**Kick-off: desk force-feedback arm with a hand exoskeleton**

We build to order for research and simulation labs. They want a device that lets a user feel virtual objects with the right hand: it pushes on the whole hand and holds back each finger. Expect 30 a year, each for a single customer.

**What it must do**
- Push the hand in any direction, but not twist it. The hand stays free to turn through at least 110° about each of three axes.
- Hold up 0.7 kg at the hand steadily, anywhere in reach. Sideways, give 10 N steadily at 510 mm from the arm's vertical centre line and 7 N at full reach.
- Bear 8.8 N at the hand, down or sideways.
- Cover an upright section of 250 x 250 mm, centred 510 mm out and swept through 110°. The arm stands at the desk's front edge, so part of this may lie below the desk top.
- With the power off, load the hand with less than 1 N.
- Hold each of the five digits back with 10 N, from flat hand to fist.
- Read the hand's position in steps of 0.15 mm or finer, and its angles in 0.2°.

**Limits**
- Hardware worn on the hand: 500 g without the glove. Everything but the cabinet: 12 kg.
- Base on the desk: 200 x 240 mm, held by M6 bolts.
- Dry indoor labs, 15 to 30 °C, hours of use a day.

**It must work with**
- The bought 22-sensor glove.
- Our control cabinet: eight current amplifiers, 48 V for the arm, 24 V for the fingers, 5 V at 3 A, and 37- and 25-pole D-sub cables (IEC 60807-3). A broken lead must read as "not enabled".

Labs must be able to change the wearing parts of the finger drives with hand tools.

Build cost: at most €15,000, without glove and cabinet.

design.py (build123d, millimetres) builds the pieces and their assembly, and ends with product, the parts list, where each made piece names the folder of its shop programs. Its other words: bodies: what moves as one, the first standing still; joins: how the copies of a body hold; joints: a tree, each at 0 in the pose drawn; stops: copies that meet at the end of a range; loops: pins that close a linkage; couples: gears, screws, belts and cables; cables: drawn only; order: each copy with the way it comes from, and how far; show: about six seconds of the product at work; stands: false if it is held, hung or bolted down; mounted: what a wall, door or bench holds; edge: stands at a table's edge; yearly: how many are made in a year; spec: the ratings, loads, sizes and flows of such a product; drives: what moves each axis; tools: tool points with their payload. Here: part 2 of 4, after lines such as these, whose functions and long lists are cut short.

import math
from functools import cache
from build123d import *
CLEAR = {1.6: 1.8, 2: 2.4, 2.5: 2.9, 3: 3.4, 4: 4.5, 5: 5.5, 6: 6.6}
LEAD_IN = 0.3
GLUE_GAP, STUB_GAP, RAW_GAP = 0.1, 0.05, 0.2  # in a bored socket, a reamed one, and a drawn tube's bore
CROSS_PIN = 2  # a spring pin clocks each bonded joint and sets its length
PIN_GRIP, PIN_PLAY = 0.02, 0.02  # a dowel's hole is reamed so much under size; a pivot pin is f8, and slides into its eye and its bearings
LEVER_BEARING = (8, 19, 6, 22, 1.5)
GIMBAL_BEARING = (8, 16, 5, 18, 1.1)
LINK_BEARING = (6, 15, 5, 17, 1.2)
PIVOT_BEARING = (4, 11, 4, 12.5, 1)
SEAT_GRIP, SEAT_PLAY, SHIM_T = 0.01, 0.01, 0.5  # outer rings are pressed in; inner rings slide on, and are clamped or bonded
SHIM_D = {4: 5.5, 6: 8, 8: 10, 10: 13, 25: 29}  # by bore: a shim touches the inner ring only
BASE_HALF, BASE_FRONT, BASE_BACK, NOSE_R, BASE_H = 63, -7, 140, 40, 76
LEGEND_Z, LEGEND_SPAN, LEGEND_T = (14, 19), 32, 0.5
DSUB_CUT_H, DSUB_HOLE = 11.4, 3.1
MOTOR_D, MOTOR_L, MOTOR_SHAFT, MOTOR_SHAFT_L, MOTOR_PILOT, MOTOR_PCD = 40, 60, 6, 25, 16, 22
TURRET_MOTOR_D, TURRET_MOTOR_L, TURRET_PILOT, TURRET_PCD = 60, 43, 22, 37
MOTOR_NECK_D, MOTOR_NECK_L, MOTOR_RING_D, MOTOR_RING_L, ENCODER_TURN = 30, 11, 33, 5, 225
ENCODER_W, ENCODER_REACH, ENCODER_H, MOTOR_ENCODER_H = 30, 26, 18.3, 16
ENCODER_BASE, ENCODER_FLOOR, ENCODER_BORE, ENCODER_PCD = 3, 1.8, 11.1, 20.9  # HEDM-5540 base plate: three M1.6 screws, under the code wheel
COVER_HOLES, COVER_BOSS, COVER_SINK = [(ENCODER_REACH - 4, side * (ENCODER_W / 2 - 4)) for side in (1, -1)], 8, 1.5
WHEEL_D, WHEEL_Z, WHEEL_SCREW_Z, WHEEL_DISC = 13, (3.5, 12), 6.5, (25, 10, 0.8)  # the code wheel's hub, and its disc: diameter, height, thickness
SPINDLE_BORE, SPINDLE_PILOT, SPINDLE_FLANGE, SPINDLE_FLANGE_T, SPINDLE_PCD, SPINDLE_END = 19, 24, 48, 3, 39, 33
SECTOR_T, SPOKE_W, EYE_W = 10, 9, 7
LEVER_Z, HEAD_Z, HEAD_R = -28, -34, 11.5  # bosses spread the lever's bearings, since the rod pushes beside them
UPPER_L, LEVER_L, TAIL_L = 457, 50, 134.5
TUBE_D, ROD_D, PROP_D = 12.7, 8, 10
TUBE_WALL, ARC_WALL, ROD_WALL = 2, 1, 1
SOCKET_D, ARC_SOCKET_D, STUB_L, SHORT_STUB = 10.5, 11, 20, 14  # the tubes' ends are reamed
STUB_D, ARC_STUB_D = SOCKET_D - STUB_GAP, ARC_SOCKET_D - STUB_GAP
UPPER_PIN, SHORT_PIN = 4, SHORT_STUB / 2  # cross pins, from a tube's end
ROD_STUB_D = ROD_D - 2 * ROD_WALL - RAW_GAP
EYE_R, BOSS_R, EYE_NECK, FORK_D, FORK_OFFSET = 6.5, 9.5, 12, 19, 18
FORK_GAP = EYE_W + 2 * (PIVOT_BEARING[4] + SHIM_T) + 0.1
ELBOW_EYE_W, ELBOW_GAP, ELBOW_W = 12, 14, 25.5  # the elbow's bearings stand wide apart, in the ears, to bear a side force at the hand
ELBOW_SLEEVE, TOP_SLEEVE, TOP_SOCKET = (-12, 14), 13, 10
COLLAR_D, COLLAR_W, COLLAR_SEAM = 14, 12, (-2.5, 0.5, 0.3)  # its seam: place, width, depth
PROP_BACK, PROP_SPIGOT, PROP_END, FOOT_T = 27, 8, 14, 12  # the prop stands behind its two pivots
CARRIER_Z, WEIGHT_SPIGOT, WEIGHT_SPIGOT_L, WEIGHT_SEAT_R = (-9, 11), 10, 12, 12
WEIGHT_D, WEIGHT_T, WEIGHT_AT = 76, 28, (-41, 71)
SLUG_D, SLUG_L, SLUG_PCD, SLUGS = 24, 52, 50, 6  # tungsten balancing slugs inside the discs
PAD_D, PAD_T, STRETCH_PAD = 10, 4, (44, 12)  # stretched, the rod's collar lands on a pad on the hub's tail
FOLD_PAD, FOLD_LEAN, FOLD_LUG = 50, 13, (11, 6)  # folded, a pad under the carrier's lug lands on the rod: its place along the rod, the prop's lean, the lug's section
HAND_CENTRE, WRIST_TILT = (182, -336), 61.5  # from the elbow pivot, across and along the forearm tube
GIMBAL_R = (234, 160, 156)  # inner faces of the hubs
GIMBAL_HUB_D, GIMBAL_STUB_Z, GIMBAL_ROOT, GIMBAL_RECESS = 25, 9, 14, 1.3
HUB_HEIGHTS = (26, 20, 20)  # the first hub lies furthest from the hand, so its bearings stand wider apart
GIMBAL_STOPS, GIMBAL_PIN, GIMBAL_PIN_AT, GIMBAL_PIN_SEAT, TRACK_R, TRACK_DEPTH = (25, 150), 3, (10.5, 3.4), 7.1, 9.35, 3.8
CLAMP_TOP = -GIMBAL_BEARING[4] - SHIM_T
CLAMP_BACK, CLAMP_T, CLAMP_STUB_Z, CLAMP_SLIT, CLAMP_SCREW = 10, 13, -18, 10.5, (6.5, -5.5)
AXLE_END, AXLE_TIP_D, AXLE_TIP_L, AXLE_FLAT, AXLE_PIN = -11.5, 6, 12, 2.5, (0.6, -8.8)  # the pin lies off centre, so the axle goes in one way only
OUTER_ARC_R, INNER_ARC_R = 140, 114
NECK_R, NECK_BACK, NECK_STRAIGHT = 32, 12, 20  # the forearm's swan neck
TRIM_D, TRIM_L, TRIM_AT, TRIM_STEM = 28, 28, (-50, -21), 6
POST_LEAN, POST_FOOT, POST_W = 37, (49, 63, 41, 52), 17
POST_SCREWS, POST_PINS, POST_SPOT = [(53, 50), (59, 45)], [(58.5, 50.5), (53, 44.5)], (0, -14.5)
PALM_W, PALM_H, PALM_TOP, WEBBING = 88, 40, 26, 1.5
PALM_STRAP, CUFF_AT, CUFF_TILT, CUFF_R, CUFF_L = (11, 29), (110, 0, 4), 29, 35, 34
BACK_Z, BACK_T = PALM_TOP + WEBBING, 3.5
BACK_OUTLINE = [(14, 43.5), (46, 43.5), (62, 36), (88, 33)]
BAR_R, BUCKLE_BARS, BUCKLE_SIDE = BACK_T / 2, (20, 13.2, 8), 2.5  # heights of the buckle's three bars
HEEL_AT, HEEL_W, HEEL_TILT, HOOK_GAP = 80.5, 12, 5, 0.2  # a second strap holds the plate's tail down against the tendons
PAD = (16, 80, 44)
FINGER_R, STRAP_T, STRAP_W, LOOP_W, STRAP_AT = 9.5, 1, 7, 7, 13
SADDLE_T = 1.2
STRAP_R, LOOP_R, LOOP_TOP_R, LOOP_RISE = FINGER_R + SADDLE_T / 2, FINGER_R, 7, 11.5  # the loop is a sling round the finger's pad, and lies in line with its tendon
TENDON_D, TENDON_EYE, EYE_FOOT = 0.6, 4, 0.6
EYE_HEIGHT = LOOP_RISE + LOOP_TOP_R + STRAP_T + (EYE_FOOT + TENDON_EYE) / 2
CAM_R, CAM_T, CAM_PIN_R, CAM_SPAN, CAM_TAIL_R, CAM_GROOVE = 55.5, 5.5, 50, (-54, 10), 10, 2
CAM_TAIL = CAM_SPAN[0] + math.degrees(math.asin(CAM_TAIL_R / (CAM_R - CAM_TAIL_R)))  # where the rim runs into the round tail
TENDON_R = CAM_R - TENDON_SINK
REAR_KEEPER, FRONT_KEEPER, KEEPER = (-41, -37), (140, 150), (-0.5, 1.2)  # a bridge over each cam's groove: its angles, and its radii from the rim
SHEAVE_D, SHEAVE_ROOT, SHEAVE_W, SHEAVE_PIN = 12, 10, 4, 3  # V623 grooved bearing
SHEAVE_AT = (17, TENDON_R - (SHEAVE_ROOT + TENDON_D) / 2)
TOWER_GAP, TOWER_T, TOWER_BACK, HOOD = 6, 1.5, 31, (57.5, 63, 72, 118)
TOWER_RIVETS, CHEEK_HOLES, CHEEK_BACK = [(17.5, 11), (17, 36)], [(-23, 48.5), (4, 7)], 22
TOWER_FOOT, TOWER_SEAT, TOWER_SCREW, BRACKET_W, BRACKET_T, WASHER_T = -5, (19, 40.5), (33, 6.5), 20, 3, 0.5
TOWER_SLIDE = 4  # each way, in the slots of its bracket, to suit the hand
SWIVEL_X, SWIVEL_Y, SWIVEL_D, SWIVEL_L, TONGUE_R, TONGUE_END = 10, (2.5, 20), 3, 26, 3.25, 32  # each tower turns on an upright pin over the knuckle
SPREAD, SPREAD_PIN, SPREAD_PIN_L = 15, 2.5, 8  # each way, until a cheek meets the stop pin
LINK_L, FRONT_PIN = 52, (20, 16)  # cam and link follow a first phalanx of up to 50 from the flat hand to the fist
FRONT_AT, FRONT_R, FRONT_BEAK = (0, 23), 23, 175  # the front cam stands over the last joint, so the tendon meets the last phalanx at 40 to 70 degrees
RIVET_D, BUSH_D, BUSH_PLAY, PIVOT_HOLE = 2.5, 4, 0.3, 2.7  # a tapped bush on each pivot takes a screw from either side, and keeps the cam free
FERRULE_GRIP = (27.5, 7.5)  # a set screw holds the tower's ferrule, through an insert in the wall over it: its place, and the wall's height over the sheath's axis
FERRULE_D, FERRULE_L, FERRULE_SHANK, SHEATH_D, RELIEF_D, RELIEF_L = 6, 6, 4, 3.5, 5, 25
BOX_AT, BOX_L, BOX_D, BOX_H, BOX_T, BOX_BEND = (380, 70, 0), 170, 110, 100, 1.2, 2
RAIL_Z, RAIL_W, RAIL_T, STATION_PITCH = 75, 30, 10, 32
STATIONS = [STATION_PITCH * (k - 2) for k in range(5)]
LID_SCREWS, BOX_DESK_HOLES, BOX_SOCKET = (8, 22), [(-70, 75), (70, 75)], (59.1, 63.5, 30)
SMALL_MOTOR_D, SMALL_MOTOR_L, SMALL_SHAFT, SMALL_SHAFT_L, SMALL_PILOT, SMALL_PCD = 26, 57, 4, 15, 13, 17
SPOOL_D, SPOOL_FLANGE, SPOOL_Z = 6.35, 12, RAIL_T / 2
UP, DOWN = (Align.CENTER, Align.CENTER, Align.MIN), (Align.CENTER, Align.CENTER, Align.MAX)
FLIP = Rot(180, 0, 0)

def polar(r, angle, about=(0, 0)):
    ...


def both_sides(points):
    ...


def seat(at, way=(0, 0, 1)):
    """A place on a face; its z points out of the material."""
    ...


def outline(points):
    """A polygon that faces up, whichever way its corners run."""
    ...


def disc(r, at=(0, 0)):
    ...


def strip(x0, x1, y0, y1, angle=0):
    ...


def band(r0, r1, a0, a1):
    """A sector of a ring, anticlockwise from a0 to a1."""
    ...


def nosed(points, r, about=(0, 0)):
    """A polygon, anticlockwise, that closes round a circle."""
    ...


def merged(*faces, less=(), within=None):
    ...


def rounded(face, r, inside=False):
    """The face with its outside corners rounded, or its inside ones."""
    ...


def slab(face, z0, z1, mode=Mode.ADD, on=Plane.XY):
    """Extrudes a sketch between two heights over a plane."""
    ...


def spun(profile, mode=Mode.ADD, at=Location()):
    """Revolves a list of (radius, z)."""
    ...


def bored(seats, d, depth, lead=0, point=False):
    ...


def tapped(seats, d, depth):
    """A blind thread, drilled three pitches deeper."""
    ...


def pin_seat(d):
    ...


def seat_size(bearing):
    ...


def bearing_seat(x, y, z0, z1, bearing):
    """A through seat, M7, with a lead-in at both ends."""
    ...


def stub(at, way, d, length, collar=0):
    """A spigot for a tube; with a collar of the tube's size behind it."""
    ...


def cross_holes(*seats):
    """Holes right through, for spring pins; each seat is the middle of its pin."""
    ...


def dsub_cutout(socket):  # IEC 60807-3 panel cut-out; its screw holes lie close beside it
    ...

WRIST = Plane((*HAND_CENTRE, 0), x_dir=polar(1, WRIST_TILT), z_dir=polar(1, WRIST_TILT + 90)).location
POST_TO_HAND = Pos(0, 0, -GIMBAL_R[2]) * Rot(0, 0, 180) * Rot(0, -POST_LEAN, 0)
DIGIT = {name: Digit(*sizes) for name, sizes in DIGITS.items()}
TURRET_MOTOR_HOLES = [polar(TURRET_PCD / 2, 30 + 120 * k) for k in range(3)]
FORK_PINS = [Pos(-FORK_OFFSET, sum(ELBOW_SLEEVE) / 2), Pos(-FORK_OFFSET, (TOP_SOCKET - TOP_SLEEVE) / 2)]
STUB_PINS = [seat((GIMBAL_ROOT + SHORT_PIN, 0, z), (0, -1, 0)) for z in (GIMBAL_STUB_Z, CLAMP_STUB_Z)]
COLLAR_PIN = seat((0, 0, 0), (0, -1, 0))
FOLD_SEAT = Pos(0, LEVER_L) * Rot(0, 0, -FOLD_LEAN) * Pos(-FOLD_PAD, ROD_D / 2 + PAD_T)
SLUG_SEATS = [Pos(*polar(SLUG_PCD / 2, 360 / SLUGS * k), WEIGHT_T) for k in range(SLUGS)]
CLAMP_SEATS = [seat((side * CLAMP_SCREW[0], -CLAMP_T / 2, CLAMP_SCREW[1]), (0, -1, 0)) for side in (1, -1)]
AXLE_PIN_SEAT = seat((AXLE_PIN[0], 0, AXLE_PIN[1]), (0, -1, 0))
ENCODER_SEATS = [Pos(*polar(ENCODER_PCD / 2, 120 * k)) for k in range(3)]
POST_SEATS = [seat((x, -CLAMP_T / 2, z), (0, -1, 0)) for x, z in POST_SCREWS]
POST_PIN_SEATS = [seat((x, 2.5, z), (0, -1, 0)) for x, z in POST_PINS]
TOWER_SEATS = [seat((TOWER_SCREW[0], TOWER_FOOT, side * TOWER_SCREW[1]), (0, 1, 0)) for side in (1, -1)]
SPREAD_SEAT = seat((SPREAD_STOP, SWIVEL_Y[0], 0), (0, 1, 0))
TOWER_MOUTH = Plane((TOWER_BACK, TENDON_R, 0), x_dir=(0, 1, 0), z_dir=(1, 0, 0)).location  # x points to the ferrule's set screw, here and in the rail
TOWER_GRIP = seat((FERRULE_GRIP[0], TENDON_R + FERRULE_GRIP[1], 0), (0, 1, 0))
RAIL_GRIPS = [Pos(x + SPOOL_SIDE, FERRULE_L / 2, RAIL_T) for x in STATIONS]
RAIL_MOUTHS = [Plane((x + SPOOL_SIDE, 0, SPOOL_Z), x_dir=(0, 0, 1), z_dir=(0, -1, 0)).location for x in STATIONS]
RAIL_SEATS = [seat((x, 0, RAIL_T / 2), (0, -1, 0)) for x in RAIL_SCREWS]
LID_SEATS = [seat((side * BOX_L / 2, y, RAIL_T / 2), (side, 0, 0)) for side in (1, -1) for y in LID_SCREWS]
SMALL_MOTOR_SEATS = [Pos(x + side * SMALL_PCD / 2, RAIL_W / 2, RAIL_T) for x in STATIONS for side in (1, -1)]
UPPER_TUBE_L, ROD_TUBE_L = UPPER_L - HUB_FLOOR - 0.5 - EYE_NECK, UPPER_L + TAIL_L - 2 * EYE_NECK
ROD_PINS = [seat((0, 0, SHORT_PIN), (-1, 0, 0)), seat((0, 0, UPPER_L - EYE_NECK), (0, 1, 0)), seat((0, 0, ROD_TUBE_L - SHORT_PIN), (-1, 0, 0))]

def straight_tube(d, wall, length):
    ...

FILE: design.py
def make_parallel_rod():
    with BuildPart() as rod:
        add(straight_tube(ROD_D, ROD_WALL, ROD_TUBE_L))
        cross_holes(*ROD_PINS)
    return rod.part


def make_elbow_eye():
    with BuildPart() as eye:
        slab(merged(disc(EYE_R), strip(0, EYE_NECK - 3, -EYE_R, EYE_R)), -ELBOW_EYE_W / 2, ELBOW_EYE_W / 2)
        stub((EYE_NECK, 0, 0), (1, 0, 0), STUB_D, STUB_L, 3)
        cross_holes(Pos(EYE_NECK + UPPER_PIN, 0))
        bored([Pos(0, 0, ELBOW_EYE_W / 2)], LINK_BEARING[0], ELBOW_EYE_W, LEAD_IN)
    return eye.part


def make_rod_eye():
    with BuildPart() as eye:
        slab(rounded(merged(disc(EYE_R), strip(0, EYE_NECK, -EYE_W / 2, EYE_W / 2)), 2.7, inside=True), -EYE_W / 2, EYE_W / 2)
        stub((EYE_NECK, 0, 0), (1, 0, 0), ROD_STUB_D, SHORT_STUB)
        cross_holes(Pos(EYE_NECK + SHORT_PIN, 0))
        bearing_seat(0, 0, -EYE_W / 2, EYE_W / 2, PIVOT_BEARING)
    return eye.part


def fork(y0, y1, ear, width, socket, gap, bore, pin):
    """A sleeve for the forearm tube with two ears; the pivot is the origin."""
    r, root = FORK_D / 2, FORK_D / 2 - FORK_OFFSET
    plan = merged(disc(r, (-FORK_OFFSET, 0)), strip(-FORK_OFFSET, 20, -r, r))
    if width > FORK_D:
        step = [(root - 7, r), (root - 1.5, width / 2), (20, width / 2)]
        plan = rounded(merged(plan, outline(step + [(x, -z) for x, z in step[::-1]])), 3.2, inside=True)
    with BuildPart() as piece:
        slab(merged(strip(-FORK_OFFSET - r, root - 1.5, y0, y1), nosed([(root - 1.5, y1), (root - 1.5, y0)], ear)), -width / 2, width / 2)
        slab(merged(plan, less=[rounded(strip(root, 30, -gap / 2, gap / 2), 3.2)]), -20, 20, Mode.INTERSECT, Plane.XZ)
        bored([seat((-FORK_OFFSET, y0, 0), (0, -1, 0))], TUBE_D + GLUE_GAP, socket, LEAD_IN)
        bored([side * Pos(0, 0, width / 2) for side in (Location(), FLIP)], bore, width / 2, LEAD_IN)
        cross_holes(pin)
    return piece.part


def make_elbow_fork():
    return fork(*ELBOW_SLEEVE, BOSS_R, ELBOW_W, ELBOW_SLEEVE[1] - ELBOW_SLEEVE[0], ELBOW_GAP, seat_size(LINK_BEARING), FORK_PINS[0])


def make_top_fork():
    return fork(-TOP_SLEEVE / 2, TOP_SLEEVE / 2, EYE_R, FORK_D, TOP_SOCKET, FORK_GAP, PIVOT_BEARING[0], FORK_PINS[1])


JOURNAL_R, JOURNAL_ROOT, JOURNAL_END = (LEVER_BEARING[0] - PIN_PLAY) / 2, COLLAR_W / 2 + SHIM_T, LEVER_BEARING[4] + 0.1 - HEAD_Z
JOURNAL_THREAD = 10
COLLAR_PROFILE = [(COLLAR_D / 2 - 1, -COLLAR_W / 2), (COLLAR_D / 2, 1 - COLLAR_W / 2), (COLLAR_D / 2, COLLAR_W / 2), (SHIM_D[8] / 2, COLLAR_W / 2), (SHIM_D[8] / 2, JOURNAL_ROOT),
                  (JOURNAL_R, JOURNAL_ROOT), (JOURNAL_R, JOURNAL_END - LEAD_IN), (JOURNAL_R - LEAD_IN, JOURNAL_END)]


def make_rod_collar():  # pinned on the rod, in one piece with its journal; the screw in its end only keeps it in the lever's bearings
    with BuildPart() as collar:
        spun([(0, -COLLAR_W / 2), *COLLAR_PROFILE, (0, JOURNAL_END)])
        z, width, depth = COLLAR_SEAM
        slab(merged(disc(COLLAR_D), less=[disc(COLLAR_D / 2 - depth)]), z - width, z, Mode.SUBTRACT)
        bored([seat((COLLAR_D / 2, 0, 0), (1, 0, 0))], ROD_D + GLUE_GAP, COLLAR_D)
        cross_holes(COLLAR_PIN)
        tapped([Pos(0, 0, JOURNAL_END)], 5, JOURNAL_THREAD)
    return collar.part


PROP_HALF = [((PROP_SPIGOT - STUB_GAP) / 2 - LEAD_IN, -PROP_END / 2), ((PROP_SPIGOT - STUB_GAP) / 2, LEAD_IN - PROP_END / 2), ((PROP_SPIGOT - STUB_GAP) / 2, PROP_END / 2), (PROP_D / 2, PROP_END / 2)]
PROP_PROFILE = PROP_HALF + [(r, LEVER_L - z) for r, z in PROP_HALF[::-1]]
PROP_PINS = [Pos(PROP_BACK, y) for y in (0, LEVER_L)]


def make_prop():  # parallel to the lever; joins its foot to the weight's carrier
    with BuildPart() as prop:
        spun([(0, -PROP_END / 2), *PROP_PROFILE, (0, LEVER_L + PROP_END / 2)])
        cross_holes(*(seat((0, 0, z), (0, 1, 0)) for z in (0, LEVER_L)))
    return prop.part


def prop_end(y):
    """From a pivot back to the prop's socket."""
    half = PROP_END / 2
    return merged(disc(half, (0, y)), rounded(strip(0, PROP_BACK + half, y - half, y + half), 1.5), strip(0, PROP_BACK, y - half, y + half))


def make_prop_foot():
    with BuildPart() as foot:
        slab(prop_end(0), -FOOT_T / 2, FOOT_T / 2)
        bored([Pos(0, 0, FOOT_T / 2)], LINK_BEARING[0], FOOT_T, LEAD_IN)
        bored([seat((PROP_BACK, PROP_END / 2, 0), (0, 1, 0))], PROP_SPIGOT, PROP_END, LEAD_IN)
        cross_holes(PROP_PINS[0])
    return foot.part


def make_weight_carrier():  # the fork for the rod's tail; its near ear runs on to the weight, and carries the stop for the folded arm
    low, high = CARRIER_Z
    with BuildPart() as carrier:
        slab(prop_end(LEVER_L), low, high)
        arm = nosed([(0, LEVER_L - PROP_END / 2), (PROP_END, LEVER_L + PROP_END / 2)], WEIGHT_SEAT_R, WEIGHT_AT)
        slab(rounded(merged(prop_end(LEVER_L), arm), 5.2, inside=True), FORK_GAP / 2, high)
        slab(FOLD_SEAT * strip(-FOLD_LUG[0] / 2, FOLD_LUG[0] / 2, 0, FOLD_LUG[1]), -PAD_D / 2, FORK_GAP / 2)
        slab(rounded(strip(-20, EYE_R + 2, -FORK_GAP / 2, FORK_GAP / 2), 3.2), -LEVER_L - PROP_END, 0, Mode.SUBTRACT, Plane.XZ)
        stub((*WEIGHT_AT, high), (0, 0, 1), WEIGHT_SPIGOT - STUB_GAP, WEIGHT_SPIGOT_L)
        tapped([Pos(*WEIGHT_AT, high + WEIGHT_SPIGOT_L)], 5, 11.5)
        bored([Pos(0, LEVER_L, high)], PIVOT_BEARING[0], high - low, LEAD_IN)
        bored([seat((PROP_BACK, LEVER_L - PROP_END / 2, 0), (0, -1, 0))], PROP_SPIGOT, PROP_END + 1, LEAD_IN)
        cross_holes(PROP_PINS[1])
    return carrier.part


WEIGHT_PROFILE = [(WEIGHT_D / 2 - 0.5, 0), (WEIGHT_D / 2, 0.5), (WEIGHT_D / 2, WEIGHT_T - 0.5), (WEIGHT_D / 2 - 0.5, WEIGHT_T)]


def make_counterweight():  # the two discs face each other, and the slugs dowel them together
    with BuildPart() as weight:
        spun([(WEIGHT_SPIGOT / 2, 0), *WEIGHT_PROFILE, (WEIGHT_SPIGOT / 2, WEIGHT_T)])
        bored(SLUG_SEATS, SLUG_D, SLUG_L / 2 + 0.1)
    return weight.part


def centre_line(start, heading, moves):
    """A path in the xy plane; a move is a length, or (degrees to the left, radius)."""
    at, edges = tuple(start), []
    for move in moves:
        if isinstance(move, tuple):
            side = math.copysign(90, move[0])
            centre = polar(move[1], heading + side, at)
            edges.append(Edge.make_three_point_arc(at, polar(move[1], heading - side + move[0] / 2, centre), end := polar(move[1], heading - side + move[0], centre)))
            heading += move[0]
        else:
            edges.append(Edge.make_line(at, end := polar(move, heading, at)))
        at = end
    return edges


def tube_ends(*path):
    edges = centre_line(*path)
    return [seat(edges[0] @ 0, -(edges[0] % 0)), seat(edges[-1] @ 1, edges[-1] % 1)]


def bent_tube(path, wall, sockets=2, pins=()):
    """So many of its ends are reamed and pinned for a stub."""
    edges, ends = centre_line(*path), tube_ends(*path)[:sockets]
    with BuildPart() as tube:
        with BuildSketch(Plane(edges[0] @ 0, z_dir=edges[0] % 0)):
            Circle(TUBE_D / 2)
            Circle(TUBE_D / 2 - wall, mode=Mode.SUBTRACT)
        sweep(path=Wire(edges))
        bored(ends, ARC_SOCKET_D, SHORT_STUB + 0.5, point=wall > ARC_WALL)
        cross_holes(*pins, *(Pos((end * Pos(0, 0, -SHORT_PIN)).position) for end in ends))
    return tube.part


def forearm_path():
    """From the first hub's stub through the swan neck up into the top fork."""
    start = tuple((WRIST * Pos(GIMBAL_ROOT, 0, GIMBAL_R[0] + GIMBAL_STUB_Z)).position)[:2]
    slope = 90 + NECK_BACK
    at = polar(NECK_R, slope - 90, polar(NECK_R, WRIST_TILT + 90, polar(NECK_STRAIGHT, WRIST_TILT, start)))
    back = math.radians(NECK_BACK)
    slant = (at[0] + FORK_OFFSET - NECK_R * (1 - math.cos(back))) / math.sin(back)
    rest = LEVER_L - TOP_SLEEVE / 2 + TOP_SOCKET - at[1] - slant * math.cos(back) - NECK_R * math.sin(back)
    return start, WRIST_TILT, [NECK_STRAIGHT, (slope - WRIST_TILT, NECK_R), slant, (-NECK_BACK, NECK_R), rest]


def arc_path(k, r):
    """From clamp k to the next hub, round the hand's centre: y along the first axis, x along the second."""
    y, x = GIMBAL_R[k] + CLAMP_STUB_Z, GIMBAL_R[k + 1] + GIMBAL_STUB_Z
    return (GIMBAL_ROOT, y), 0, [x - r - GIMBAL_ROOT, (-90, r), y - r - GIMBAL_ROOT]


def make_forearm_tube():
    return bent_tube(forearm_path(), TUBE_WALL, 1, [FORK_PINS[0], Pos(0, LEVER_L) * FORK_PINS[1]])


def make_outer_arc():
    return bent_tube(arc_path(0, OUTER_ARC_R), ARC_WALL)


def make_inner_arc():
    return bent_tube(arc_path(1, INNER_ARC_R), ARC_WALL)


# Gimbal
def gimbal_hub(height):
    r, pin_r = GIMBAL_HUB_D / 2, math.hypot(*GIMBAL_PIN_AT)
    a0, a1 = (a + math.degrees(math.atan2(*GIMBAL_PIN_AT[::-1]) + side * math.asin(GIMBAL_PIN / 2 / pin_r)) for a, side in zip(GIMBAL_STOPS, (-1, 1)))
    with BuildPart() as hub:
        slab(rounded(merged(disc(r), strip(0, GIMBAL_ROOT, -CLAMP_T / 2, CLAMP_T / 2)), 3.2, inside=True), 0, height)
        stub((GIMBAL_ROOT, 0, GIMBAL_STUB_Z), (1, 0, 0), ARC_STUB_D, SHORT_STUB)
        cross_holes(STUB_PINS[0])
        slab(rounded(band(TRACK_R, r + 5, a0, a1), GIMBAL_PIN / 2 + 0.1), 0, TRACK_DEPTH, Mode.SUBTRACT)  # the stop pin's track, whose ends cradle it
        bored([Pos(0, 0, height)], GIMBAL_BEARING[3] + 0.2, GIMBAL_RECESS)
        bearing_seat(0, 0, 0, height - GIMBAL_RECESS, GIMBAL_BEARING)
        tapped([Pos(0, 0, height) * s for s in ENCODER_SEATS], 1.6, 5)
    return hub.part


def make_long_gimbal_hub():
    return gimbal_hub(HUB_HEIGHTS[0])


def make_gimbal_hub():
    return gimbal_hub(HUB_HEIGHTS[1])


def axle_profile(height):
    """It slides into its bearings up to the collar; the code wheel slides on its tip."""
    r, tip, collar, end = (GIMBAL_BEARING[0] - PIN_PLAY) / 2, (AXLE_TIP_D - PIN_PLAY) / 2, height - GIMBAL_RECESS + GIMBAL_BEARING[4], height + AXLE_TIP_L
    return [(r - LEAD_IN, AXLE_END), (r, AXLE_END + LEAD_IN), (r, collar), (SHIM_D[8] / 2, collar), (SHIM_D[8] / 2, collar + 2), (tip, collar + 2), (tip, end - LEAD_IN), (tip - LEAD_IN, end)]


def gimbal_axle(height):  # of tempered steel: it carries the gimbal overhung. The flat for the code wheel's screw and the cross pin put the index in mid travel
    with BuildPart() as axle:
        spun([(0, AXLE_END), *axle_profile(height), (0, height + AXLE_TIP_L)])
        slab(strip(-AXLE_TIP_D, AXLE_TIP_D, AXLE_FLAT, AXLE_TIP_D), height + WHEEL_Z[0], height + AXLE_TIP_L, Mode.SUBTRACT)
        cross_holes(AXLE_PIN_SEAT)
    return axle.part


def make_long_gimbal_axle():
    return gimbal_axle(HUB_HEIGHTS[0])


def make_gimbal_axle():
    return gimbal_axle(HUB_HEIGHTS[1])


def clamp_head():
    """A cross pin clocks the gimbal axle, and two screws draw the slit shut on it; the stop pin runs in the hub's track."""
    bored([Pos(0, 0, CLAMP_TOP)], GIMBAL_BEARING[0], CLAMP_SLIT, point=True)
    slab(strip(-20, 20, -0.5, 0.5), CLAMP_TOP - CLAMP_SLIT, CLAMP_TOP, Mode.SUBTRACT)
    bored(CLAMP_SEATS, 2.5, CLAMP_T)
    bored(CLAMP_SEATS, CLEAR[2.5], CLAMP_T / 2)
    bored(CLAMP_SEATS, 4.8, 2.7)
    cross_holes(AXLE_PIN_SEAT)
    bored([Pos(*GIMBAL_PIN_AT, CLAMP_TOP)], pin_seat(GIMBAL_PIN), GIMBAL_PIN_SEAT + 0.9, point=True)


def make_arc_clamp():
    with BuildPart() as clamp:
        slab(strip(-CLAMP_BACK, GIMBAL_ROOT, CLAMP_STUB_Z - CLAMP_T / 2, CLAMP_TOP), -CLAMP_T / 2, CLAMP_T / 2, on=Plane.XZ)
        stub((GIMBAL_ROOT, 0, CLAMP_STUB_Z), (1, 0, 0), ARC_STUB_D, SHORT_STUB)
        cross_holes(STUB_PINS[1])
        clamp_head()
        bored([seat((-CLAMP_BACK, 0, CLAMP_STUB_Z), (-1, 0, 0))], pin_seat(TRIM_STEM), 12.5, point=True)
    return clamp.part


TRIM_PROFILE = [(TRIM_D / 2 - 1, -TRIM_L / 2), (TRIM_D / 2, 1 - TRIM_L / 2), (TRIM_D / 2, TRIM_L / 2 - 1), (TRIM_D / 2 - 1, TRIM_L / 2)]
TRIM_SEAT = seat((TRIM_D / 2, 0, CLAMP_STUB_Z - TRIM_AT[1]), (1, 0, 0))


def make_gimbal_weight():  # offsets about two thirds of the inner arc's moment
    with BuildPart() as weight:
        spun([(0, -TRIM_L / 2), *TRIM_PROFILE, (0, TRIM_L / 2)])
        bored([TRIM_SEAT], pin_seat(TRIM_STEM), 13.5, point=True)
    return weight.part


def on_post(x, z):
    point = (POST_TO_HAND * Pos(x, 0, z)).position
    return (point.X, point.Z)


def make_hand_post():
    x0, x1, z0, z1 = POST_FOOT
    head = CLAMP_TOP - CLAMP_SLIT
    edge = [(-CLAMP_BACK, CLAMP_TOP), (-CLAMP_BACK, head), on_post(x1 + 3, z1), on_post(x1, z1 - 6), on_post(x1, z0), on_post(x0, z0), on_post(x0, z1),
            (POST_W - CLAMP_BACK, head - 9), (GIMBAL_ROOT, head + 3), (GIMBAL_ROOT, CLAMP_TOP)]
    with BuildPart() as post:
        slab(rounded(outline(edge), 3.2, inside=True), -CLAMP_T / 2, CLAMP_T / 2, on=Plane.XZ)
        with BuildSketch(mode=Mode.PRIVATE) as flute:
            SlotArc(Edge.make_line((-2.2, -23), on_post(61.5, 62)), 10.5)
        for z in (-CLAMP_T / 2, CLAMP_T / 2 - 4):
            slab(flute.sketch.face(), z, z + 4, Mode.SUBTRACT, Plane.XZ)
        clamp_head()
        bored([POST_TO_HAND * s for s in POST_SEATS], CLEAR[2.5], CLAMP_T)
        bored([POST_TO_HAND * s for s in POST_SEATS], 4.8, 5)
        cross_holes(*(POST_TO_HAND * s for s in POST_PIN_SEATS))
        bored([seat((POST_SPOT[0], side * CLAMP_T / 2, POST_SPOT[1]), (0, side, 0)) for side in (1, -1)], 4.8, 1)
    return post.part


# Exoskeleton. A strap's centre line lies across the hand: x to the little finger, y out of the back
WRAP_R, STRAP_SIDE, LAYER = BAR_R + WEBBING / 2, (PALM_W + WEBBING) / 2, WEBBING + HOOK_GAP
PALM_ENDS = [(side * (PALM_W - PALM_H) / 2, PALM_TOP - PALM_H / 2) for side in (1, -1)]
EAR_BARS = [(side * (STRAP_SIDE + WRAP_R), BACK_Z + BAR_R) for side in (1, -1)]
BARS = [(-STRAP_SIDE - WRAP_R - LAYER * (k == 2), z) for k, z in enumerate(BUCKLE_BARS)]
HEEL_BENDS = [((12, -1), 27), ((32.2, BACK_Z + BAR_R - 0.5), WRAP_R), ((-20, BACK_Z + BACK_T - 7.5), 7 + WEBBING / 2), ((-31.5, -5), 21.5)]
HEEL_BAND = Pos(HEEL_AT, 0, BACK_Z) * Rot(0, -HEEL_TILT, 0) * Pos(0, 0, -BACK_Z) * Plane.YZ.location


def belt(*bends):
    """A centre line round circles, each (centre, radius); a negative radius turns right, and the two ends have none."""
    runs = []
    for (a, ra), (b, rb) in zip(bends, bends[1:]):
        length = math.sqrt(math.dist(a, b) ** 2 - (rb - ra) ** 2)
        runs.append((math.degrees(math.atan2(b[1] - a[1], b[0] - a[0]) - math.atan2(rb - ra, length)), length))
    moves = [runs[0][1]]
    for (before, _), (after, length), (_, r) in zip(runs, runs[1:], bends[1:]):
        moves += [((after - before) % math.copysign(360, r), abs(r)), length]
    return bends[0][0], runs[0][0], moves


def loose_end(centre, r, angle, length):
    """A strap's end, so far along the tangent of an anticlockwise bend."""
    return polar(length, angle + 90, polar(r, angle, centre)), 0


def strap(path, width, thickness=WEBBING):
    edges = centre_line(*path)
    with BuildPart() as webbing:
        with BuildSketch(Plane(edges[0] @ 0, x_dir=(0, 0, 1), z_dir=edges[0] % 0)):
            Rectangle(width, thickness)
        sweep(path=Wire(edges))
    return webbing.part


def make_back_plate():
    top, thumb = BACK_Z + BACK_T, DIGIT["thumb"].tower
    x0, x1, z0, z1 = POST_FOOT
    with BuildPart() as plate:
        slab(rounded(outline(BACK_OUTLINE + [(x, -y) for x, y in BACK_OUTLINE[::-1]]), 4), BACK_Z, top)
        for y, z in EAR_BARS:  # a slotted ear on each side, for the palm strap
            inner = math.copysign(BACK_OUTLINE[0][1], y)
            slab(rounded(strip(PALM_STRAP[0] - 4, PALM_STRAP[1] + 4, 0.85 * inner, y + math.copysign(BAR_R, y)), 1.5), BACK_Z, top)
            slab(strip(PALM_STRAP[0] - 0.5, PALM_STRAP[1] + 0.5, inner, 2 * y), BACK_Z, top, Mode.SUBTRACT)
            slab(disc(BAR_R - 0.02, (y, z)), PALM_STRAP[0] - 1, PALM_STRAP[1] + 1, on=Plane.YZ)
        for name, digit in DIGIT.items():  # a seat for each tower
            drop = 9 if name == "thumb" else digit.tower.position.Z + TOWER_FOOT - BACK_Z
            slab(strip(*TOWER_SEAT, TOWER_FOOT - drop, TOWER_FOOT), -BRACKET_W / 2, BRACKET_W / 2, on=Plane(digit.tower))
        slab(rounded(strip(x1 + 3, BACK_OUTLINE[-1][0], -26, 26), 3), top, top + 10.5)  # root of the thumb's rail
        wing = [Plane((77, -22, top + 6), x_dir=(1, 0, 0), z_dir=(0, -1, 0)), Plane((82, -37, top + 2), x_dir=(1, 0.2, 0), z_dir=(0.2, -1, -0.3)),
                Plane((94, -48, 22), x_dir=(1, 0.5, 0), z_dir=(0.5, -1, -0.6)), Plane((thumb * Pos(sum(TOWER_SEAT) / 2, TOWER_FOOT - 5)).position, x_dir=(1, 0.5, 0), z_dir=(0.5, -1, -0.6))]
        loft([plane * strip(-w, w, -t, t) for plane, w, t in zip(wing, (10, 10, 8, 4.5), (4, 4, 4, 4.5))])
        slab(rounded(strip(x0 - 5, x1 + 6, -CLAMP_T / 2, CLAMP_T / 2 + 7), 1.5), top, z1)  # the post's seat
        slab(strip(x0 - 5, x1 + 6, CLAMP_T / 2, CLAMP_T / 2 + 7), top, z1 + 4)
        socket = [(x0 - 0.2, z1 + 5), (x0 - 0.2, z0), (x1 + 0.2, z0), (x1 + 0.2, z1 - 6.2), (x1 + 5.7, z1 + 5)]
        slab(outline(socket), -CLAMP_T / 2, CLAMP_T, Mode.SUBTRACT, Plane.XZ)
        bored([s * Pos(0, 0, -CLAMP_T) for s in POST_SEATS], 3.5, 7)
        cross_holes(*POST_PIN_SEATS)
        bored([digit.tower * s for digit in DIGIT.values() for s in TOWER_SEATS], 3.5, 6)
        tunnel = belt(loose_end(*HEEL_BENDS[0], 15, 0), *HEEL_BENDS[1:3], loose_end(*HEEL_BENDS[3], 130, 0))  # for the heel strap
        add(Pos(0, 0, 0.4) * HEEL_BAND * strap(tunnel, HEEL_W + 1, WEBBING + 0.8), mode=Mode.SUBTRACT)
    return plate.part


def make_back_pad():
    with BuildPart() as pad:
        slab(rounded(strip(PAD[0], PAD[1], -PAD[2] / 2, PAD[2] / 2), 8), 0, WEBBING)
    return pad.part


def make_tower_bracket():  # slides on its seat, under two screws with washers; its tongue carries the swivel pin
    flat, (x, z) = Plane.XZ, TOWER_SCREW
    tongue = merged(disc(TONGUE_R, (SWIVEL_X, 0)), strip(SWIVEL_X, TONGUE_END, -TONGUE_R, TONGUE_R))
    with BuildPart() as bracket:
        slab(rounded(merged(tongue, rounded(strip(*TOWER_SEAT, -BRACKET_W / 2, BRACKET_W / 2), 1.5)), 1.6, inside=True), -TOWER_FOOT - BRACKET_T, -TOWER_FOOT, on=flat)
        slab(tongue, -SWIVEL_Y[0], -TOWER_FOOT, on=flat)
        with BuildSketch(flat):
            with Locations((x, z), (x, -z)):
                SlotCenterToCenter(2 * TOWER_SLIDE, CLEAR[2.5])
        extrude(amount=-TOWER_FOOT, mode=Mode.SUBTRACT)
        bored([seat((SWIVEL_X, SWIVEL_Y[0], 0), (0, 1, 0))], pin_seat(SWIVEL_D), SWIVEL_Y[0] - TOWER_FOOT, LEAD_IN)
        bored([SPREAD_SEAT], pin_seat(SPREAD_PIN), SPREAD_PIN_L / 2 + 1, point=True)
    return bracket.part


def make_tower_cheek():
    r, low = CAM_R + 3.5, SWIVEL_Y[0] + 0.5
    with BuildPart() as cheek:
        fan = merged(nosed([(SWIVEL_X - 3.5, low), (CHEEK_BACK, low), (CHEEK_BACK, 70), (-33, 66)], 4.8), within=disc(r))
        slab(rounded(rounded(fan, 1.5), 1, inside=True), 0, TOWER_T)
        slab(rounded(merged(outline([(-2.5, 12), (13.5, 12), (10.5, 60), (-22, 60)]), within=disc(r - 11)), 2), 0, TOWER_T, Mode.SUBTRACT)
        bored([Pos(0, 0, TOWER_T)], PIVOT_HOLE, TOWER_T)
        bored([Pos(*p, TOWER_T) for p in TOWER_RIVETS], RIVET_D + 0.1, TOWER_T)
        bored([Pos(*SHEAVE_AT, TOWER_T)], SHEAVE_PIN + 0.2, TOWER_T)
        bored([Pos(*p, TOWER_T) for p in CHEEK_HOLES], 1.5, TOWER_T)
    return cheek.part


def make_tower_spine():  # swivel knuckle, sheath anchor, and the hood that keeps the tendon on cam and sheave
    (low, high), front, step = SWIVEL_Y, SWIVEL_X - TONGUE_R, SWIVEL_X + 3.5
    knuckle = [(step, high), (front, high), (front, low), (step + 1, low), (step + 1, low + 5), (CHEEK_BACK, low + 5)]  # stepped to pass the stop pin
    post = outline([*knuckle, (CHEEK_BACK, 36), (27.5, 44), (27.5, 57), (SHEAVE_AT[0], 60), SHEAVE_AT, (step, 41)])
    with BuildPart() as spine:
        slab(merged(post, band(*HOOD)), -TOWER_GAP / 2, TOWER_GAP / 2)
        slab(rounded(strip(CHEEK_BACK + 0.5, TOWER_BACK, TENDON_R - 4, TENDON_R + FERRULE_GRIP[1]), 1), -4, 4)
        slab(disc(SHEAVE_D / 2 + 0.4, SHEAVE_AT), -4, 4, Mode.SUBTRACT)
        bored([Pos(*p, TOWER_GAP / 2) for p in TOWER_RIVETS], RIVET_D + 0.2, TOWER_GAP)
        bored([seat((SWIVEL_X, low, 0), (0, -1, 0))], SWIVEL_D + 0.1, high - low)
        bored([TOWER_MOUTH], FERRULE_SHANK + 2 * GLUE_GAP, 6.5)
        bored([TOWER_GRIP], 3.5, FERRULE_GRIP[1] - 0.5)
        bored([TOWER_MOUTH], 2, TOWER_BACK - SHEAVE_AT[0])
    return spine.part


def groove(centre, r, start, moves, keeper):
    """The tendon's groove, clockwise along a cam's rim, and the bridge that keeps it there."""
    edges = centre_line(polar(r, start, centre), start - 90, moves)
    vee = outline([(-CAM_GROOVE, -0.5), (0.2, -1.5), (0.2, 1.5), (-CAM_GROOVE, 0.5)])
    sweep(Plane(edges[0] @ 0, x_dir=polar(1, start), z_dir=edges[0] % 0) * vee, Wire(edges), mode=Mode.SUBTRACT)
    slab(Pos(*centre) * band(r + KEEPER[0], r + KEEPER[1], *keeper), -CAM_T / 2, CAM_T / 2)


def make_rear_cam():  # the link's pin is on +x; in a fist the tendon leaves over the round tail, straight for the sheave
    a0, a1 = CAM_SPAN
    with BuildPart() as cam:
        beak = outline([(26, 0), (CAM_R + 5, 0), polar(CAM_R + 5, a1 + 1), polar(CAM_R - 8, a1)])  # hollowed behind, to pass the knuckle in a fist
        blank = merged(band(0, CAM_R, a0, 0), disc(5.5), beak, within=disc(CAM_R))
        slab(blank.fillet_2d(CAM_TAIL_R, [blank.vertices().sort_by_distance(polar(CAM_R, a0))[0]]), -CAM_T / 2, CAM_T / 2)
        for r0, r1, b0, b1 in ((15, 30, a0 + 13, -13), (34, 47, a0 + 7, a0 / 2 - 3), (34, 47, a0 / 2 + 3, -7)):
            slab(rounded(band(r0, r1, b0, b1), 2), -CAM_T / 2, CAM_T / 2, Mode.SUBTRACT)
        groove((0, 0), CAM_R, a1 + 2, [(CAM_TAIL - a1 - 2, CAM_R), (a0 - 65 - CAM_TAIL, CAM_TAIL_R), 8], REAR_KEEPER)
        bored([Pos(x, 0, CAM_T / 2) for x in (0, CAM_PIN_R)], BUSH_D + BUSH_PLAY, CAM_T)
    return cam.part


def make_finger_link():
    with BuildPart() as link:
        with BuildSketch():
            SlotArc(Edge.make_three_point_arc((0, 0), (LINK_L / 2, -3), (LINK_L, 0)), 8)
        extrude(amount=TOWER_T)
        bored([Pos(x, 0, TOWER_T) for x in (0, LINK_L)], PIVOT_HOLE, TOWER_T)
    return link.part

def make_front_cam():  # rides on the middle phalanx, whose axis is x; the strap passes over its saddle
    low, beak = FINGER_R + 0.3, polar(FRONT_R, FRONT_BEAK, FRONT_AT)
    with BuildPart() as cam:
        above = outline([(-8, low), (30, low), (30, 50), (-30, 50), (2 * beak[0] + 8, 2 * beak[1] - low)])  # cut back under the beak, to pass the sling
        slab(merged(disc(FRONT_R, FRONT_AT), disc(5, FRONT_PIN), within=above), -CAM_T / 2, CAM_T / 2)
        for light in (outline([(-9, 16), (3, 16), (3, 50), (-41, 50)]), strip(6.5, 13.5, 16, 50)):
            slab(rounded(merged(light, within=disc(FRONT_R - 5.5, FRONT_AT)), 1.5), -CAM_T / 2, CAM_T / 2, Mode.SUBTRACT)
        groove(FRONT_AT, FRONT_R, FRONT_BEAK + 10, [(-FRONT_BEAK, FRONT_R)], FRONT_KEEPER)
        saddle = merged(disc(STRAP_R, (SADDLE_T / 2, 0)), less=[disc(FINGER_R)], within=strip(5, 20, -6, 6))
        slab(saddle, -8, 10, on=Plane.YZ)
        slab(merged(disc(STRAP_R + STRAP_T + 0.3, (SADDLE_T / 2, 0)), less=[disc(STRAP_R, (SADDLE_T / 2, 0))]), -STRAP_W / 2 - 0.5, STRAP_W / 2 + 0.5, Mode.SUBTRACT, Plane.YZ)
        bored([Pos(*FRONT_PIN, CAM_T / 2)], BUSH_D + BUSH_PLAY, CAM_T)
    return cam.part


def webbing_ring(r, thickness, width):
    with BuildPart() as ring:
        Cylinder(r + thickness, width)
        Hole(r)
    return ring.part


def make_finger_strap():
    return webbing_ring(STRAP_R, STRAP_T, STRAP_W)


def sling(grow=0):
    lean = math.degrees(math.asin((LOOP_R - LOOP_TOP_R) / LOOP_RISE))
    rims = (((0, 0), LOOP_R + grow), ((0, LOOP_RISE), LOOP_TOP_R + grow))
    return merged(*(disc(r, at) for at, r in rims), outline([polar(r, a, at) for a, side in ((lean, rims), (180 - lean, rims[::-1])) for at, r in side]))


def make_fingertip_loop():  # the tendon draws it on to the pad; it rises clear of the nail
    with BuildPart() as loop:
        slab(merged(sling(STRAP_T), less=[sling()]), -LOOP_W / 2, LOOP_W / 2)
    return loop.part


def wrist_path():
    """Once round the cuff, then up on to itself for a flap."""
    first, second = ((0, 0), CUFF_R + WEBBING / 2), ((0, 0), CUFF_R + WEBBING / 2 + LAYER)
    return belt(loose_end(*first, -110, -2), first, (polar(second[1] - 7.95, -117), 8), second, loose_end(*second, -25, 14))


def make_wrist_strap():  # of back-to-back hook and loop tape, as is the heel strap
    return strap(wrist_path(), CUFF_L)


def heel_path():
    """Round the heel of the hand and over the back plate; it laps itself beside the little finger."""
    lap = (HEEL_BENDS[0][0], HEEL_BENDS[0][1] + LAYER)
    return belt(loose_end(*HEEL_BENDS[0], -86, -3), *HEEL_BENDS, lap, loose_end(*lap, 8, 6))


def make_heel_strap():
    return strap(heel_path(), HEEL_W)


def palm_path():
    """Sewn round one ear, under the palm, up through the buckle and back down as a tail to pull on."""
    r = (PALM_H + WEBBING) / 2
    tail = (PALM_ENDS[1], r + LAYER)
    return belt(((STRAP_SIDE + LAYER, 8), 0), ((STRAP_SIDE + LAYER + WRAP_R, 22), -WRAP_R), (EAR_BARS[0], WRAP_R), (PALM_ENDS[0], -r), (PALM_ENDS[1], -r),
                (BARS[1], WRAP_R), (BARS[2], -WRAP_R), tail, loose_end(*tail, 265, 8))


def make_palm_strap():
    return strap(palm_path(), PALM_STRAP[1] - PALM_STRAP[0])


def make_buckle_loop():  # hangs the buckle on the other ear
    with BuildPart() as loop:
        with BuildSketch():
            SlotCenterToCenter(EAR_BARS[1][1] - BARS[0][1], 2 * (BAR_R + WEBBING))
            SlotCenterToCenter(EAR_BARS[1][1] - BARS[0][1], 2 * BAR_R, mode=Mode.SUBTRACT)
        extrude(amount=PALM_STRAP[1] - PALM_STRAP[0])
    return loop.part


FERRULE_PROFILE = [(FERRULE_SHANK / 2 - LEAD_IN, -FERRULE_L), (FERRULE_SHANK / 2, LEAD_IN - FERRULE_L), (FERRULE_SHANK / 2, 0), (FERRULE_D / 2, 0), (FERRULE_D / 2, FERRULE_L)]
FERRULE_BORE, FERRULE_SOCKET, LINER_D, FERRULE_FLAT = 1.7, 4, 1.6, 1.6  # the flat's height over the axis


def make_sheath_ferrule():
    with BuildPart() as ferrule:
        spun([(FERRULE_BORE / 2, -FERRULE_L), *FERRULE_PROFILE, (FERRULE_BORE / 2, FERRULE_L)])
        bored([Pos(0, 0, FERRULE_L)], SHEATH_D + GLUE_GAP, FERRULE_SOCKET, point=True)
        slab(strip(FERRULE_FLAT, FERRULE_D, -FERRULE_D, FERRULE_D), -5, -1.5, Mode.SUBTRACT)  # for the set screw's tip
    return ferrule.part


# Actuator box
def channel(half, height, length, on):
    """A U of sheet, open upward, with its outside at +-half and at 0."""
    outer = rounded(strip(-half, half, 0, height + 20), BOX_BEND + BOX_T)
    inner = rounded(strip(BOX_T - half, half - BOX_T, BOX_T, height + 30), BOX_BEND)
    slab(merged(outer, less=[inner], within=strip(-half, half, 0, height)), -length / 2, length / 2, on=on)


def make_actuator_tray():
    with BuildPart() as tray:
        channel(BOX_D / 2, BOX_H, BOX_L, Plane((0, BOX_D / 2, 0), x_dir=(0, 1, 0), z_dir=(1, 0, 0)))
        front, back = Pos(0, 0, RAIL_Z), Plane((0, BOX_D, BOX_SOCKET[2]), x_dir=(1, 0, 0), z_dir=(0, 1, 0))
        bored([front * s for s in RAIL_MOUTHS], FERRULE_D + 1, BOX_T)
        bored([front * s for s in RAIL_SEATS], CLEAR[3], BOX_T)
        bored([Pos(x, y, BOX_T) for x, y in BOX_DESK_HOLES], CLEAR[4], BOX_T)
        slab(dsub_cutout(BOX_SOCKET), -BOX_T, 0, Mode.SUBTRACT, back)
        bored([back.location * Pos(side * BOX_SOCKET[1] / 2, 0) for side in (1, -1)], DSUB_HOLE, BOX_T)
    return tray.part


LID_H, LID_GAP = BOX_H + BOX_T + BOX_BEND, 1
LID_VENTS = [(y, z) for y in (20, 43, 66, 89) for z in (20, 48)]


def vent(angle=0):
    return rounded(strip(-2, 2, -10, 10, angle), 1.9)


def make_actuator_lid():
    with BuildPart() as lid:
        channel(BOX_L / 2 + BOX_T, LID_H - LID_GAP, BOX_D, Plane((0, BOX_D / 2, LID_H), x_dir=(1, 0, 0), z_dir=(0, 1, 0)))
        bored([Pos(0, BOX_T, RAIL_Z) * s * Pos(0, 0, BOX_T) for s in LID_SEATS], CLEAR[3], BOX_T)
        for y, z in LID_VENTS:
            slab(Pos(y, z) * vent(), -BOX_L, BOX_L, Mode.SUBTRACT, Plane.YZ)
    return lid.part


def make_spool_rail():  # each bore clears its spool's flanges by less than a tendon all round, so that no slack turn gets out
    with BuildPart() as rail:
        slab(strip(-BOX_L / 2, BOX_L / 2, 0, RAIL_W), 0, RAIL_T)
        bored([side for x in STATIONS for side in (Pos(x, RAIL_W / 2) * FLIP, Pos(x, RAIL_W / 2, RAIL_T))], SMALL_PILOT, RAIL_T / 2, LEAD_IN)
        bored(SMALL_MOTOR_SEATS, CLEAR[2], RAIL_T)
        bored(RAIL_MOUTHS, FERRULE_SHANK + GLUE_GAP, RAIL_W / 2 - 1)
        bored(RAIL_GRIPS, 2.5, RAIL_T - SPOOL_Z)  # M2.5, for the set screws on the ferrules
        tapped(RAIL_SEATS + LID_SEATS, 3, 7)
    return rail.part


SPOOL_FOOT, SPOOL_DRUM, KNOT_R = 2, (SPOOL_Z - 2, SPOOL_Z + 2), 4.3
SPOOL_PROFILE = [(SPOOL_FLANGE / 2 - LEAD_IN, SPOOL_FOOT), (SPOOL_FLANGE / 2, SPOOL_FOOT + LEAD_IN), (SPOOL_FLANGE / 2, SPOOL_DRUM[0]), (SPOOL_D / 2, SPOOL_DRUM[0]), (SPOOL_D / 2, SPOOL_DRUM[1]),
                 (SPOOL_FLANGE / 2, SPOOL_DRUM[1]), (SPOOL_FLANGE / 2, SMALL_SHAFT_L - LEAD_IN), (SPOOL_FLANGE / 2 - LEAD_IN, SMALL_SHAFT_L)]
SPOOL_SEAT = seat((SPOOL_FLANGE / 2, 0, SMALL_SHAFT_L - 2.7), (1, 0, 0))


def make_tendon_spool():  # its set screw stands above the rail: with the lid off, it lifts out for a new tendon
    with BuildPart() as spool:
        spun([(SMALL_SHAFT / 2, SPOOL_FOOT), *SPOOL_PROFILE, (SMALL_SHAFT / 2, SMALL_SHAFT_L)])
        bored([SPOOL_SEAT], 2.5, SPOOL_FLANGE / 2)
        bored([Pos(0, KNOT_R, SMALL_SHAFT_L)], 1, SMALL_SHAFT_L - SPOOL_DRUM[1])  # the tendon is knotted on top of this hole
    return spool.part


# Standard parts
def hexagon(across):
    return outline([polar(across / math.sqrt(3), 60 * k) for k in range(6)])


@cache
def screw(kind, d, length):
    tip = [(d / 2, 0.12 * d - length), (0.38 * d, -length), (0, -length)]
    if kind == "cap":
        r, key = {1.6: (1.5, 1.5), 2: (1.9, 1.5), 2.5: (2.25, 2), 3: (2.75, 2.5), 4: (3.5, 3), 5: (4.25, 4), 6: (5, 5)}[d]
        top, head = d, [(r - 0.08 * d, d), (r, 0.9 * d), (r, 0), (d / 2, 0)]
    elif kind == "button":
        r, key = {2.5: (2.35, 1.5), 3: (2.85, 2), 4: (3.8, 2.5), 5: (4.75, 3), 6: (5.25, 4)}[d]
        top, head = 0.55 * d, [(0.45 * r, 0.55 * d), (0.9 * r, 0.22 * d), (r, 0.08 * d), (r, 0), (d / 2, 0)]
    elif kind == "sunk":
        top, key, head = 0, {3: 2, 4: 2.5}[d], [(1.12 * d, 0), (d / 2, -0.62 * d)]
    else:
        top, key, head = 0, d / 2, [(d / 2, 0)]
    with BuildPart() as part:
        spun([(0, top), *head, *tip])
        slab(hexagon(key), top - 0.4 * d, top, Mode.SUBTRACT)
    return part.part


@cache
def sleeve(bore, d, length):
    return straight_tube(d, (d - bore) / 2, length)


@cache
def dowel(d, length):
    with BuildPart() as part:
        spun([(0, 0), (d / 2 - LEAD_IN, 0), (d / 2, LEAD_IN), (d / 2, length - LEAD_IN), (d / 2 - LEAD_IN, length), (0, length)])
    return part.part


@cache
def nut(d, across, height):
    with BuildPart() as part:
        slab(hexagon(across), 0, height)
        Hole(d / 2)
    return part.part


@cache
def rivet(d):
    grip = TOWER_GAP + 2 * TOWER_T
    with BuildPart() as part:
        head = [(r * d, z * d) for r, z in ((0, 0.6), (0.36, 0.52), (0.7, 0.28), (0.88, 0), (0.5, 0))]
        spun([*head, *((r, -grip - z) for r, z in head[::-1])])
    return part.part


def make_swivel_pin():
    with BuildPart() as part:
        spun([(0, 1), (2.5, 1), (2.5, 0), (SWIVEL_D / 2, 0), (SWIVEL_D / 2, LEAD_IN - SWIVEL_L), (SWIVEL_D / 2 - LEAD_IN, -SWIVEL_L), (0, -SWIVEL_L)])
    return part.part


def sheave_ring(outer):
    half = [(2.8, SHEAVE_W / 2), (SHEAVE_D / 2, SHEAVE_W / 2), (SHEAVE_D / 2, 1.3), (SHEAVE_ROOT / 2, 0.3)] if outer else [(SHEAVE_PIN / 2, SHEAVE_W / 2), (2.75, SHEAVE_W / 2)]
    with BuildPart() as part:
        spun(half + [(r, -z) for r, z in half[::-1]])
    return part.part


def make_insert():
    with BuildPart() as part:
        Cylinder(1.75, 5, align=DOWN)
        Hole(1.25)
    return part.part


def shim(bearing):
    return sleeve(bearing[0] + 0.05, SHIM_D[bearing[0]], SHIM_T)


@cache
def spring_pin(length):  # ISO 8752, about its middle
    with BuildPart() as part:
        Cylinder(CROSS_PIN / 2, length)
        Hole(CROSS_PIN / 2 - 0.4)
        slab(strip(0, CROSS_PIN, -0.1, 0.1), -length, length, Mode.SUBTRACT)
    return part.part


ELBOW_PIN_L, FOOT_PIN_L, PIN_THREAD = 28, 25, 8


def tapped_pin(length, ends):
    with BuildPart() as part:
        add(dowel(LINK_BEARING[0] - PIN_PLAY, length))
        tapped([Pos(0, 0, length), FLIP][:ends], 4, PIN_THREAD)
    return part.part


def make_jack_screw():  # ISO 4017 M2.5 x 12, vented
    with BuildPart() as part:
        slab(hexagon(5), 0, 1.7)
        Cylinder(1.25, 12, align=DOWN)
        bored([Pos(0, 0, 1.7)], 0.8, 13.7)
    return part.part


def make_screw_lock():  # takes the thumb screw of a D-sub hood
    with BuildPart() as part:
        slab(hexagon(4.75), 0, 4.8)
        Cylinder(1.5, 6, align=DOWN)
        bored([Pos(0, 0, 4.8)], 2.8, 4)
    return part.part


def make_weight_pad():
    with BuildPart() as part:
        Cone(0.42 * PAD_D, PAD_D / 2, PAD_T, align=DOWN)
    return part.part


def make_legend_plate():
    with BuildPart() as part:
        slab(band(NOSE_R, NOSE_R + LEGEND_T, 270 - LEGEND_SPAN, 270 + LEGEND_SPAN), *LEGEND_Z)
    return part.part


def make_cable_clip():  # the leads pass along x
    with BuildPart() as part:
        slab(rounded(strip(-5, 5, -6, 6), 1.5), 0, 1)
        slab(merged(rounded(strip(-5, 5, 0.5, 6), 1.5), less=[rounded(strip(-3.8, 3.8, 1, 4.8), 1.2)]), -3, 3, on=Plane.YZ)
    return part.part


def make_tendon_eye():  # its foot lies on the fingertip loop, whose axis is x
    with BuildPart() as part:
        slab(Pos(LOOP_RISE, 0) * band(LOOP_TOP_R + STRAP_T, LOOP_TOP_R + STRAP_T + EYE_FOOT, -25, 25), -LOOP_W / 2, LOOP_W / 2, on=Plane.YZ)
        slab(merged(disc(TENDON_EYE / 2, (0, EYE_HEIGHT)), less=[disc(TENDON_EYE / 4, (0, EYE_HEIGHT))]), -0.75, 0.75)
    return part.part


def make_spindle_bush():
    with BuildPart() as part:
        spun([(8.7, 6), (SPINDLE_BORE / 2, 6), (SPINDLE_BORE / 2, 0), (11, 0), (11, -1.5), (9.7, -1.5), (8.7, -0.5)])
    return part.part


def make_lock_nut():  # KM5; it clamps both inner rings and their spacer, and thread locker keeps it
    with BuildPart() as part:
        spun([(12.5, 0), (16, 0), (19, -2), (19, -7), (12.5, -7)])
        for k in range(4):
            slab(strip(17, 20, -2.5, 2.5, 90 * k), -7, 0, Mode.SUBTRACT)
    return part.part


@cache
def bearing_ring(sizes, outer):
    """The flange lies on z = 0, the seat below it."""
    bore, d, width, flange, lip = sizes
    split, low = bore / 2 + (d - bore) / 6, lip - width
    with BuildPart() as part:
        if outer:
            spun([(split + 0.05, low), (d / 2, low), (d / 2, 0), (flange / 2, 0), (flange / 2, lip), (split + 0.05, lip)])
        else:
            spun([(bore / 2, low), (split, low), (split, lip), (bore / 2, lip)])
    return part.part


def encoder_outline():
    r = ENCODER_W / 2
    return merged(disc(r), rounded(strip(-5, ENCODER_REACH, -r, r), 2.5) & strip(0, ENCODER_REACH, -r, r))


WHEEL_SEAT = seat((-WHEEL_D / 2, 0, WHEEL_SCREW_Z), (-1, 0, 0))


def make_code_wheel():  # its index passes the sensor when its set screw points away from the plug
    d, z, t = WHEEL_DISC
    with BuildPart() as wheel:
        slab(disc(WHEEL_D / 2), *WHEEL_Z)
        slab(disc(d / 2), z, z + t)
        Hole(AXLE_TIP_D / 2)
        bored([WHEEL_SEAT], 2.5, WHEEL_D / 2)
    return wheel.part


def make_encoder_base():
    with BuildPart() as base:
        slab(encoder_outline(), 0, ENCODER_BASE)
        for at in COVER_HOLES:
            slab(disc(2.5, at), 0, COVER_BOSS)
        bored([Pos(*at, COVER_BOSS) for at in COVER_HOLES], 2, COVER_BOSS)
        bored([FLIP], ENCODER_BORE, ENCODER_BASE)
        tops = [s * Pos(0, 0, ENCODER_BASE) for s in ENCODER_SEATS]
        bored(tops, CLEAR[1.6], ENCODER_BASE)
        bored(tops, 3.4, ENCODER_BASE - ENCODER_FLOOR)
    return base.part


def make_encoder_body():  # with the sensor; it goes on last, over the wheel and the base's screws
    with BuildPart() as body:
        slab(encoder_outline(), ENCODER_BASE, ENCODER_H)
        chamfer(body.faces().sort_by(Axis.Z)[-1].edges(), 0.8)
        chamfer(body.faces().sort_by(Axis.Z)[0].edges(), LEAD_IN)
        bored([FLIP], WHEEL_DISC[0] + 1.5, ENCODER_H - 2)
        bored([Pos(*at) * FLIP for at in COVER_HOLES], 5.2, COVER_BOSS)
        tops = [Pos(*at, ENCODER_H) for at in COVER_HOLES]
        bored(tops, CLEAR[2], ENCODER_H)
        bored(tops, 4.2, COVER_SINK)
        slab(strip(ENCODER_REACH, ENCODER_REACH + 8, -7, 7), 4, 8)  # its keyed plug
    return body.part


def motor_case(d, length, pilot, shaft, holes, thread, rear):
    """The face is z = 0; rear lists the steps behind the can as (sketch, height)."""
    with BuildPart() as case:
        spun([(0, 1.5), (pilot / 2 - 0.025, 1.5), (pilot / 2 - 0.025, 0), (d / 2, 0), (d / 2, 0.8 - length), (d / 2 - 0.8, -length), (0, -length)])
        for face, height in rear:
            slab(face, -length - height, -length)
            length += height
        bored([Pos(0, 0, 1.5)], shaft + 0.1, 31.5)
        bored([Pos(*p) for p in holes], thread, 7)
    return case.part


MOTOR_HOLES = [polar(MOTOR_PCD / 2, 60 * k) for k in range(6)]
SMALL_MOTOR_HOLES = both_sides([(SMALL_PCD / 2, 0)])
COVER_SEATS = [Rot(0, 0, ENCODER_TURN) * Pos(*at, COVER_SINK - MOTOR_L - MOTOR_NECK_L - MOTOR_ENCODER_H) * FLIP for at in COVER_HOLES]


def make_arm_motor():
    rear = [(disc(MOTOR_NECK_D / 2), MOTOR_NECK_L), (Rot(0, 0, ENCODER_TURN) * encoder_outline(), MOTOR_ENCODER_H)]
    case = motor_case(MOTOR_D, MOTOR_L, MOTOR_PILOT, MOTOR_SHAFT, MOTOR_HOLES, 3, rear)
    with BuildPart() as part:
        add(case)
        bored([s * Pos(0, 0, COVER_SINK) for s in COVER_SEATS], 4.2, COVER_SINK)
        bored(COVER_SEATS, 2, 7)
    return part.part


def make_turret_motor():  # a flat motor, to stand in the housing, with its sockets on its side
    with BuildPart() as part:
        add(motor_case(TURRET_MOTOR_D, TURRET_MOTOR_L, TURRET_PILOT, MOTOR_SHAFT, TURRET_MOTOR_HOLES, 4, []))
        slab(strip(-14, 14, -TURRET_MOTOR_D / 2 - 6, 6 - TURRET_MOTOR_D / 2), -18, -8)
    return part.part


def make_finger_motor():
    return motor_case(SMALL_MOTOR_D, SMALL_MOTOR_L, SMALL_PILOT, SMALL_SHAFT, SMALL_MOTOR_HOLES, 2, [(disc(12), 13)])


def motor_shaft(d, length):
    with BuildPart() as shaft:
        spun([(0, -30), (d / 2 - 0.02, -30), (d / 2 - 0.02, length - LEAD_IN), (d / 2 - 0.02 - LEAD_IN, length), (0, length)])
        slab(strip(d / 2 - 0.5, d, -d, d), 2.5, length, Mode.SUBTRACT)
    return shaft.part
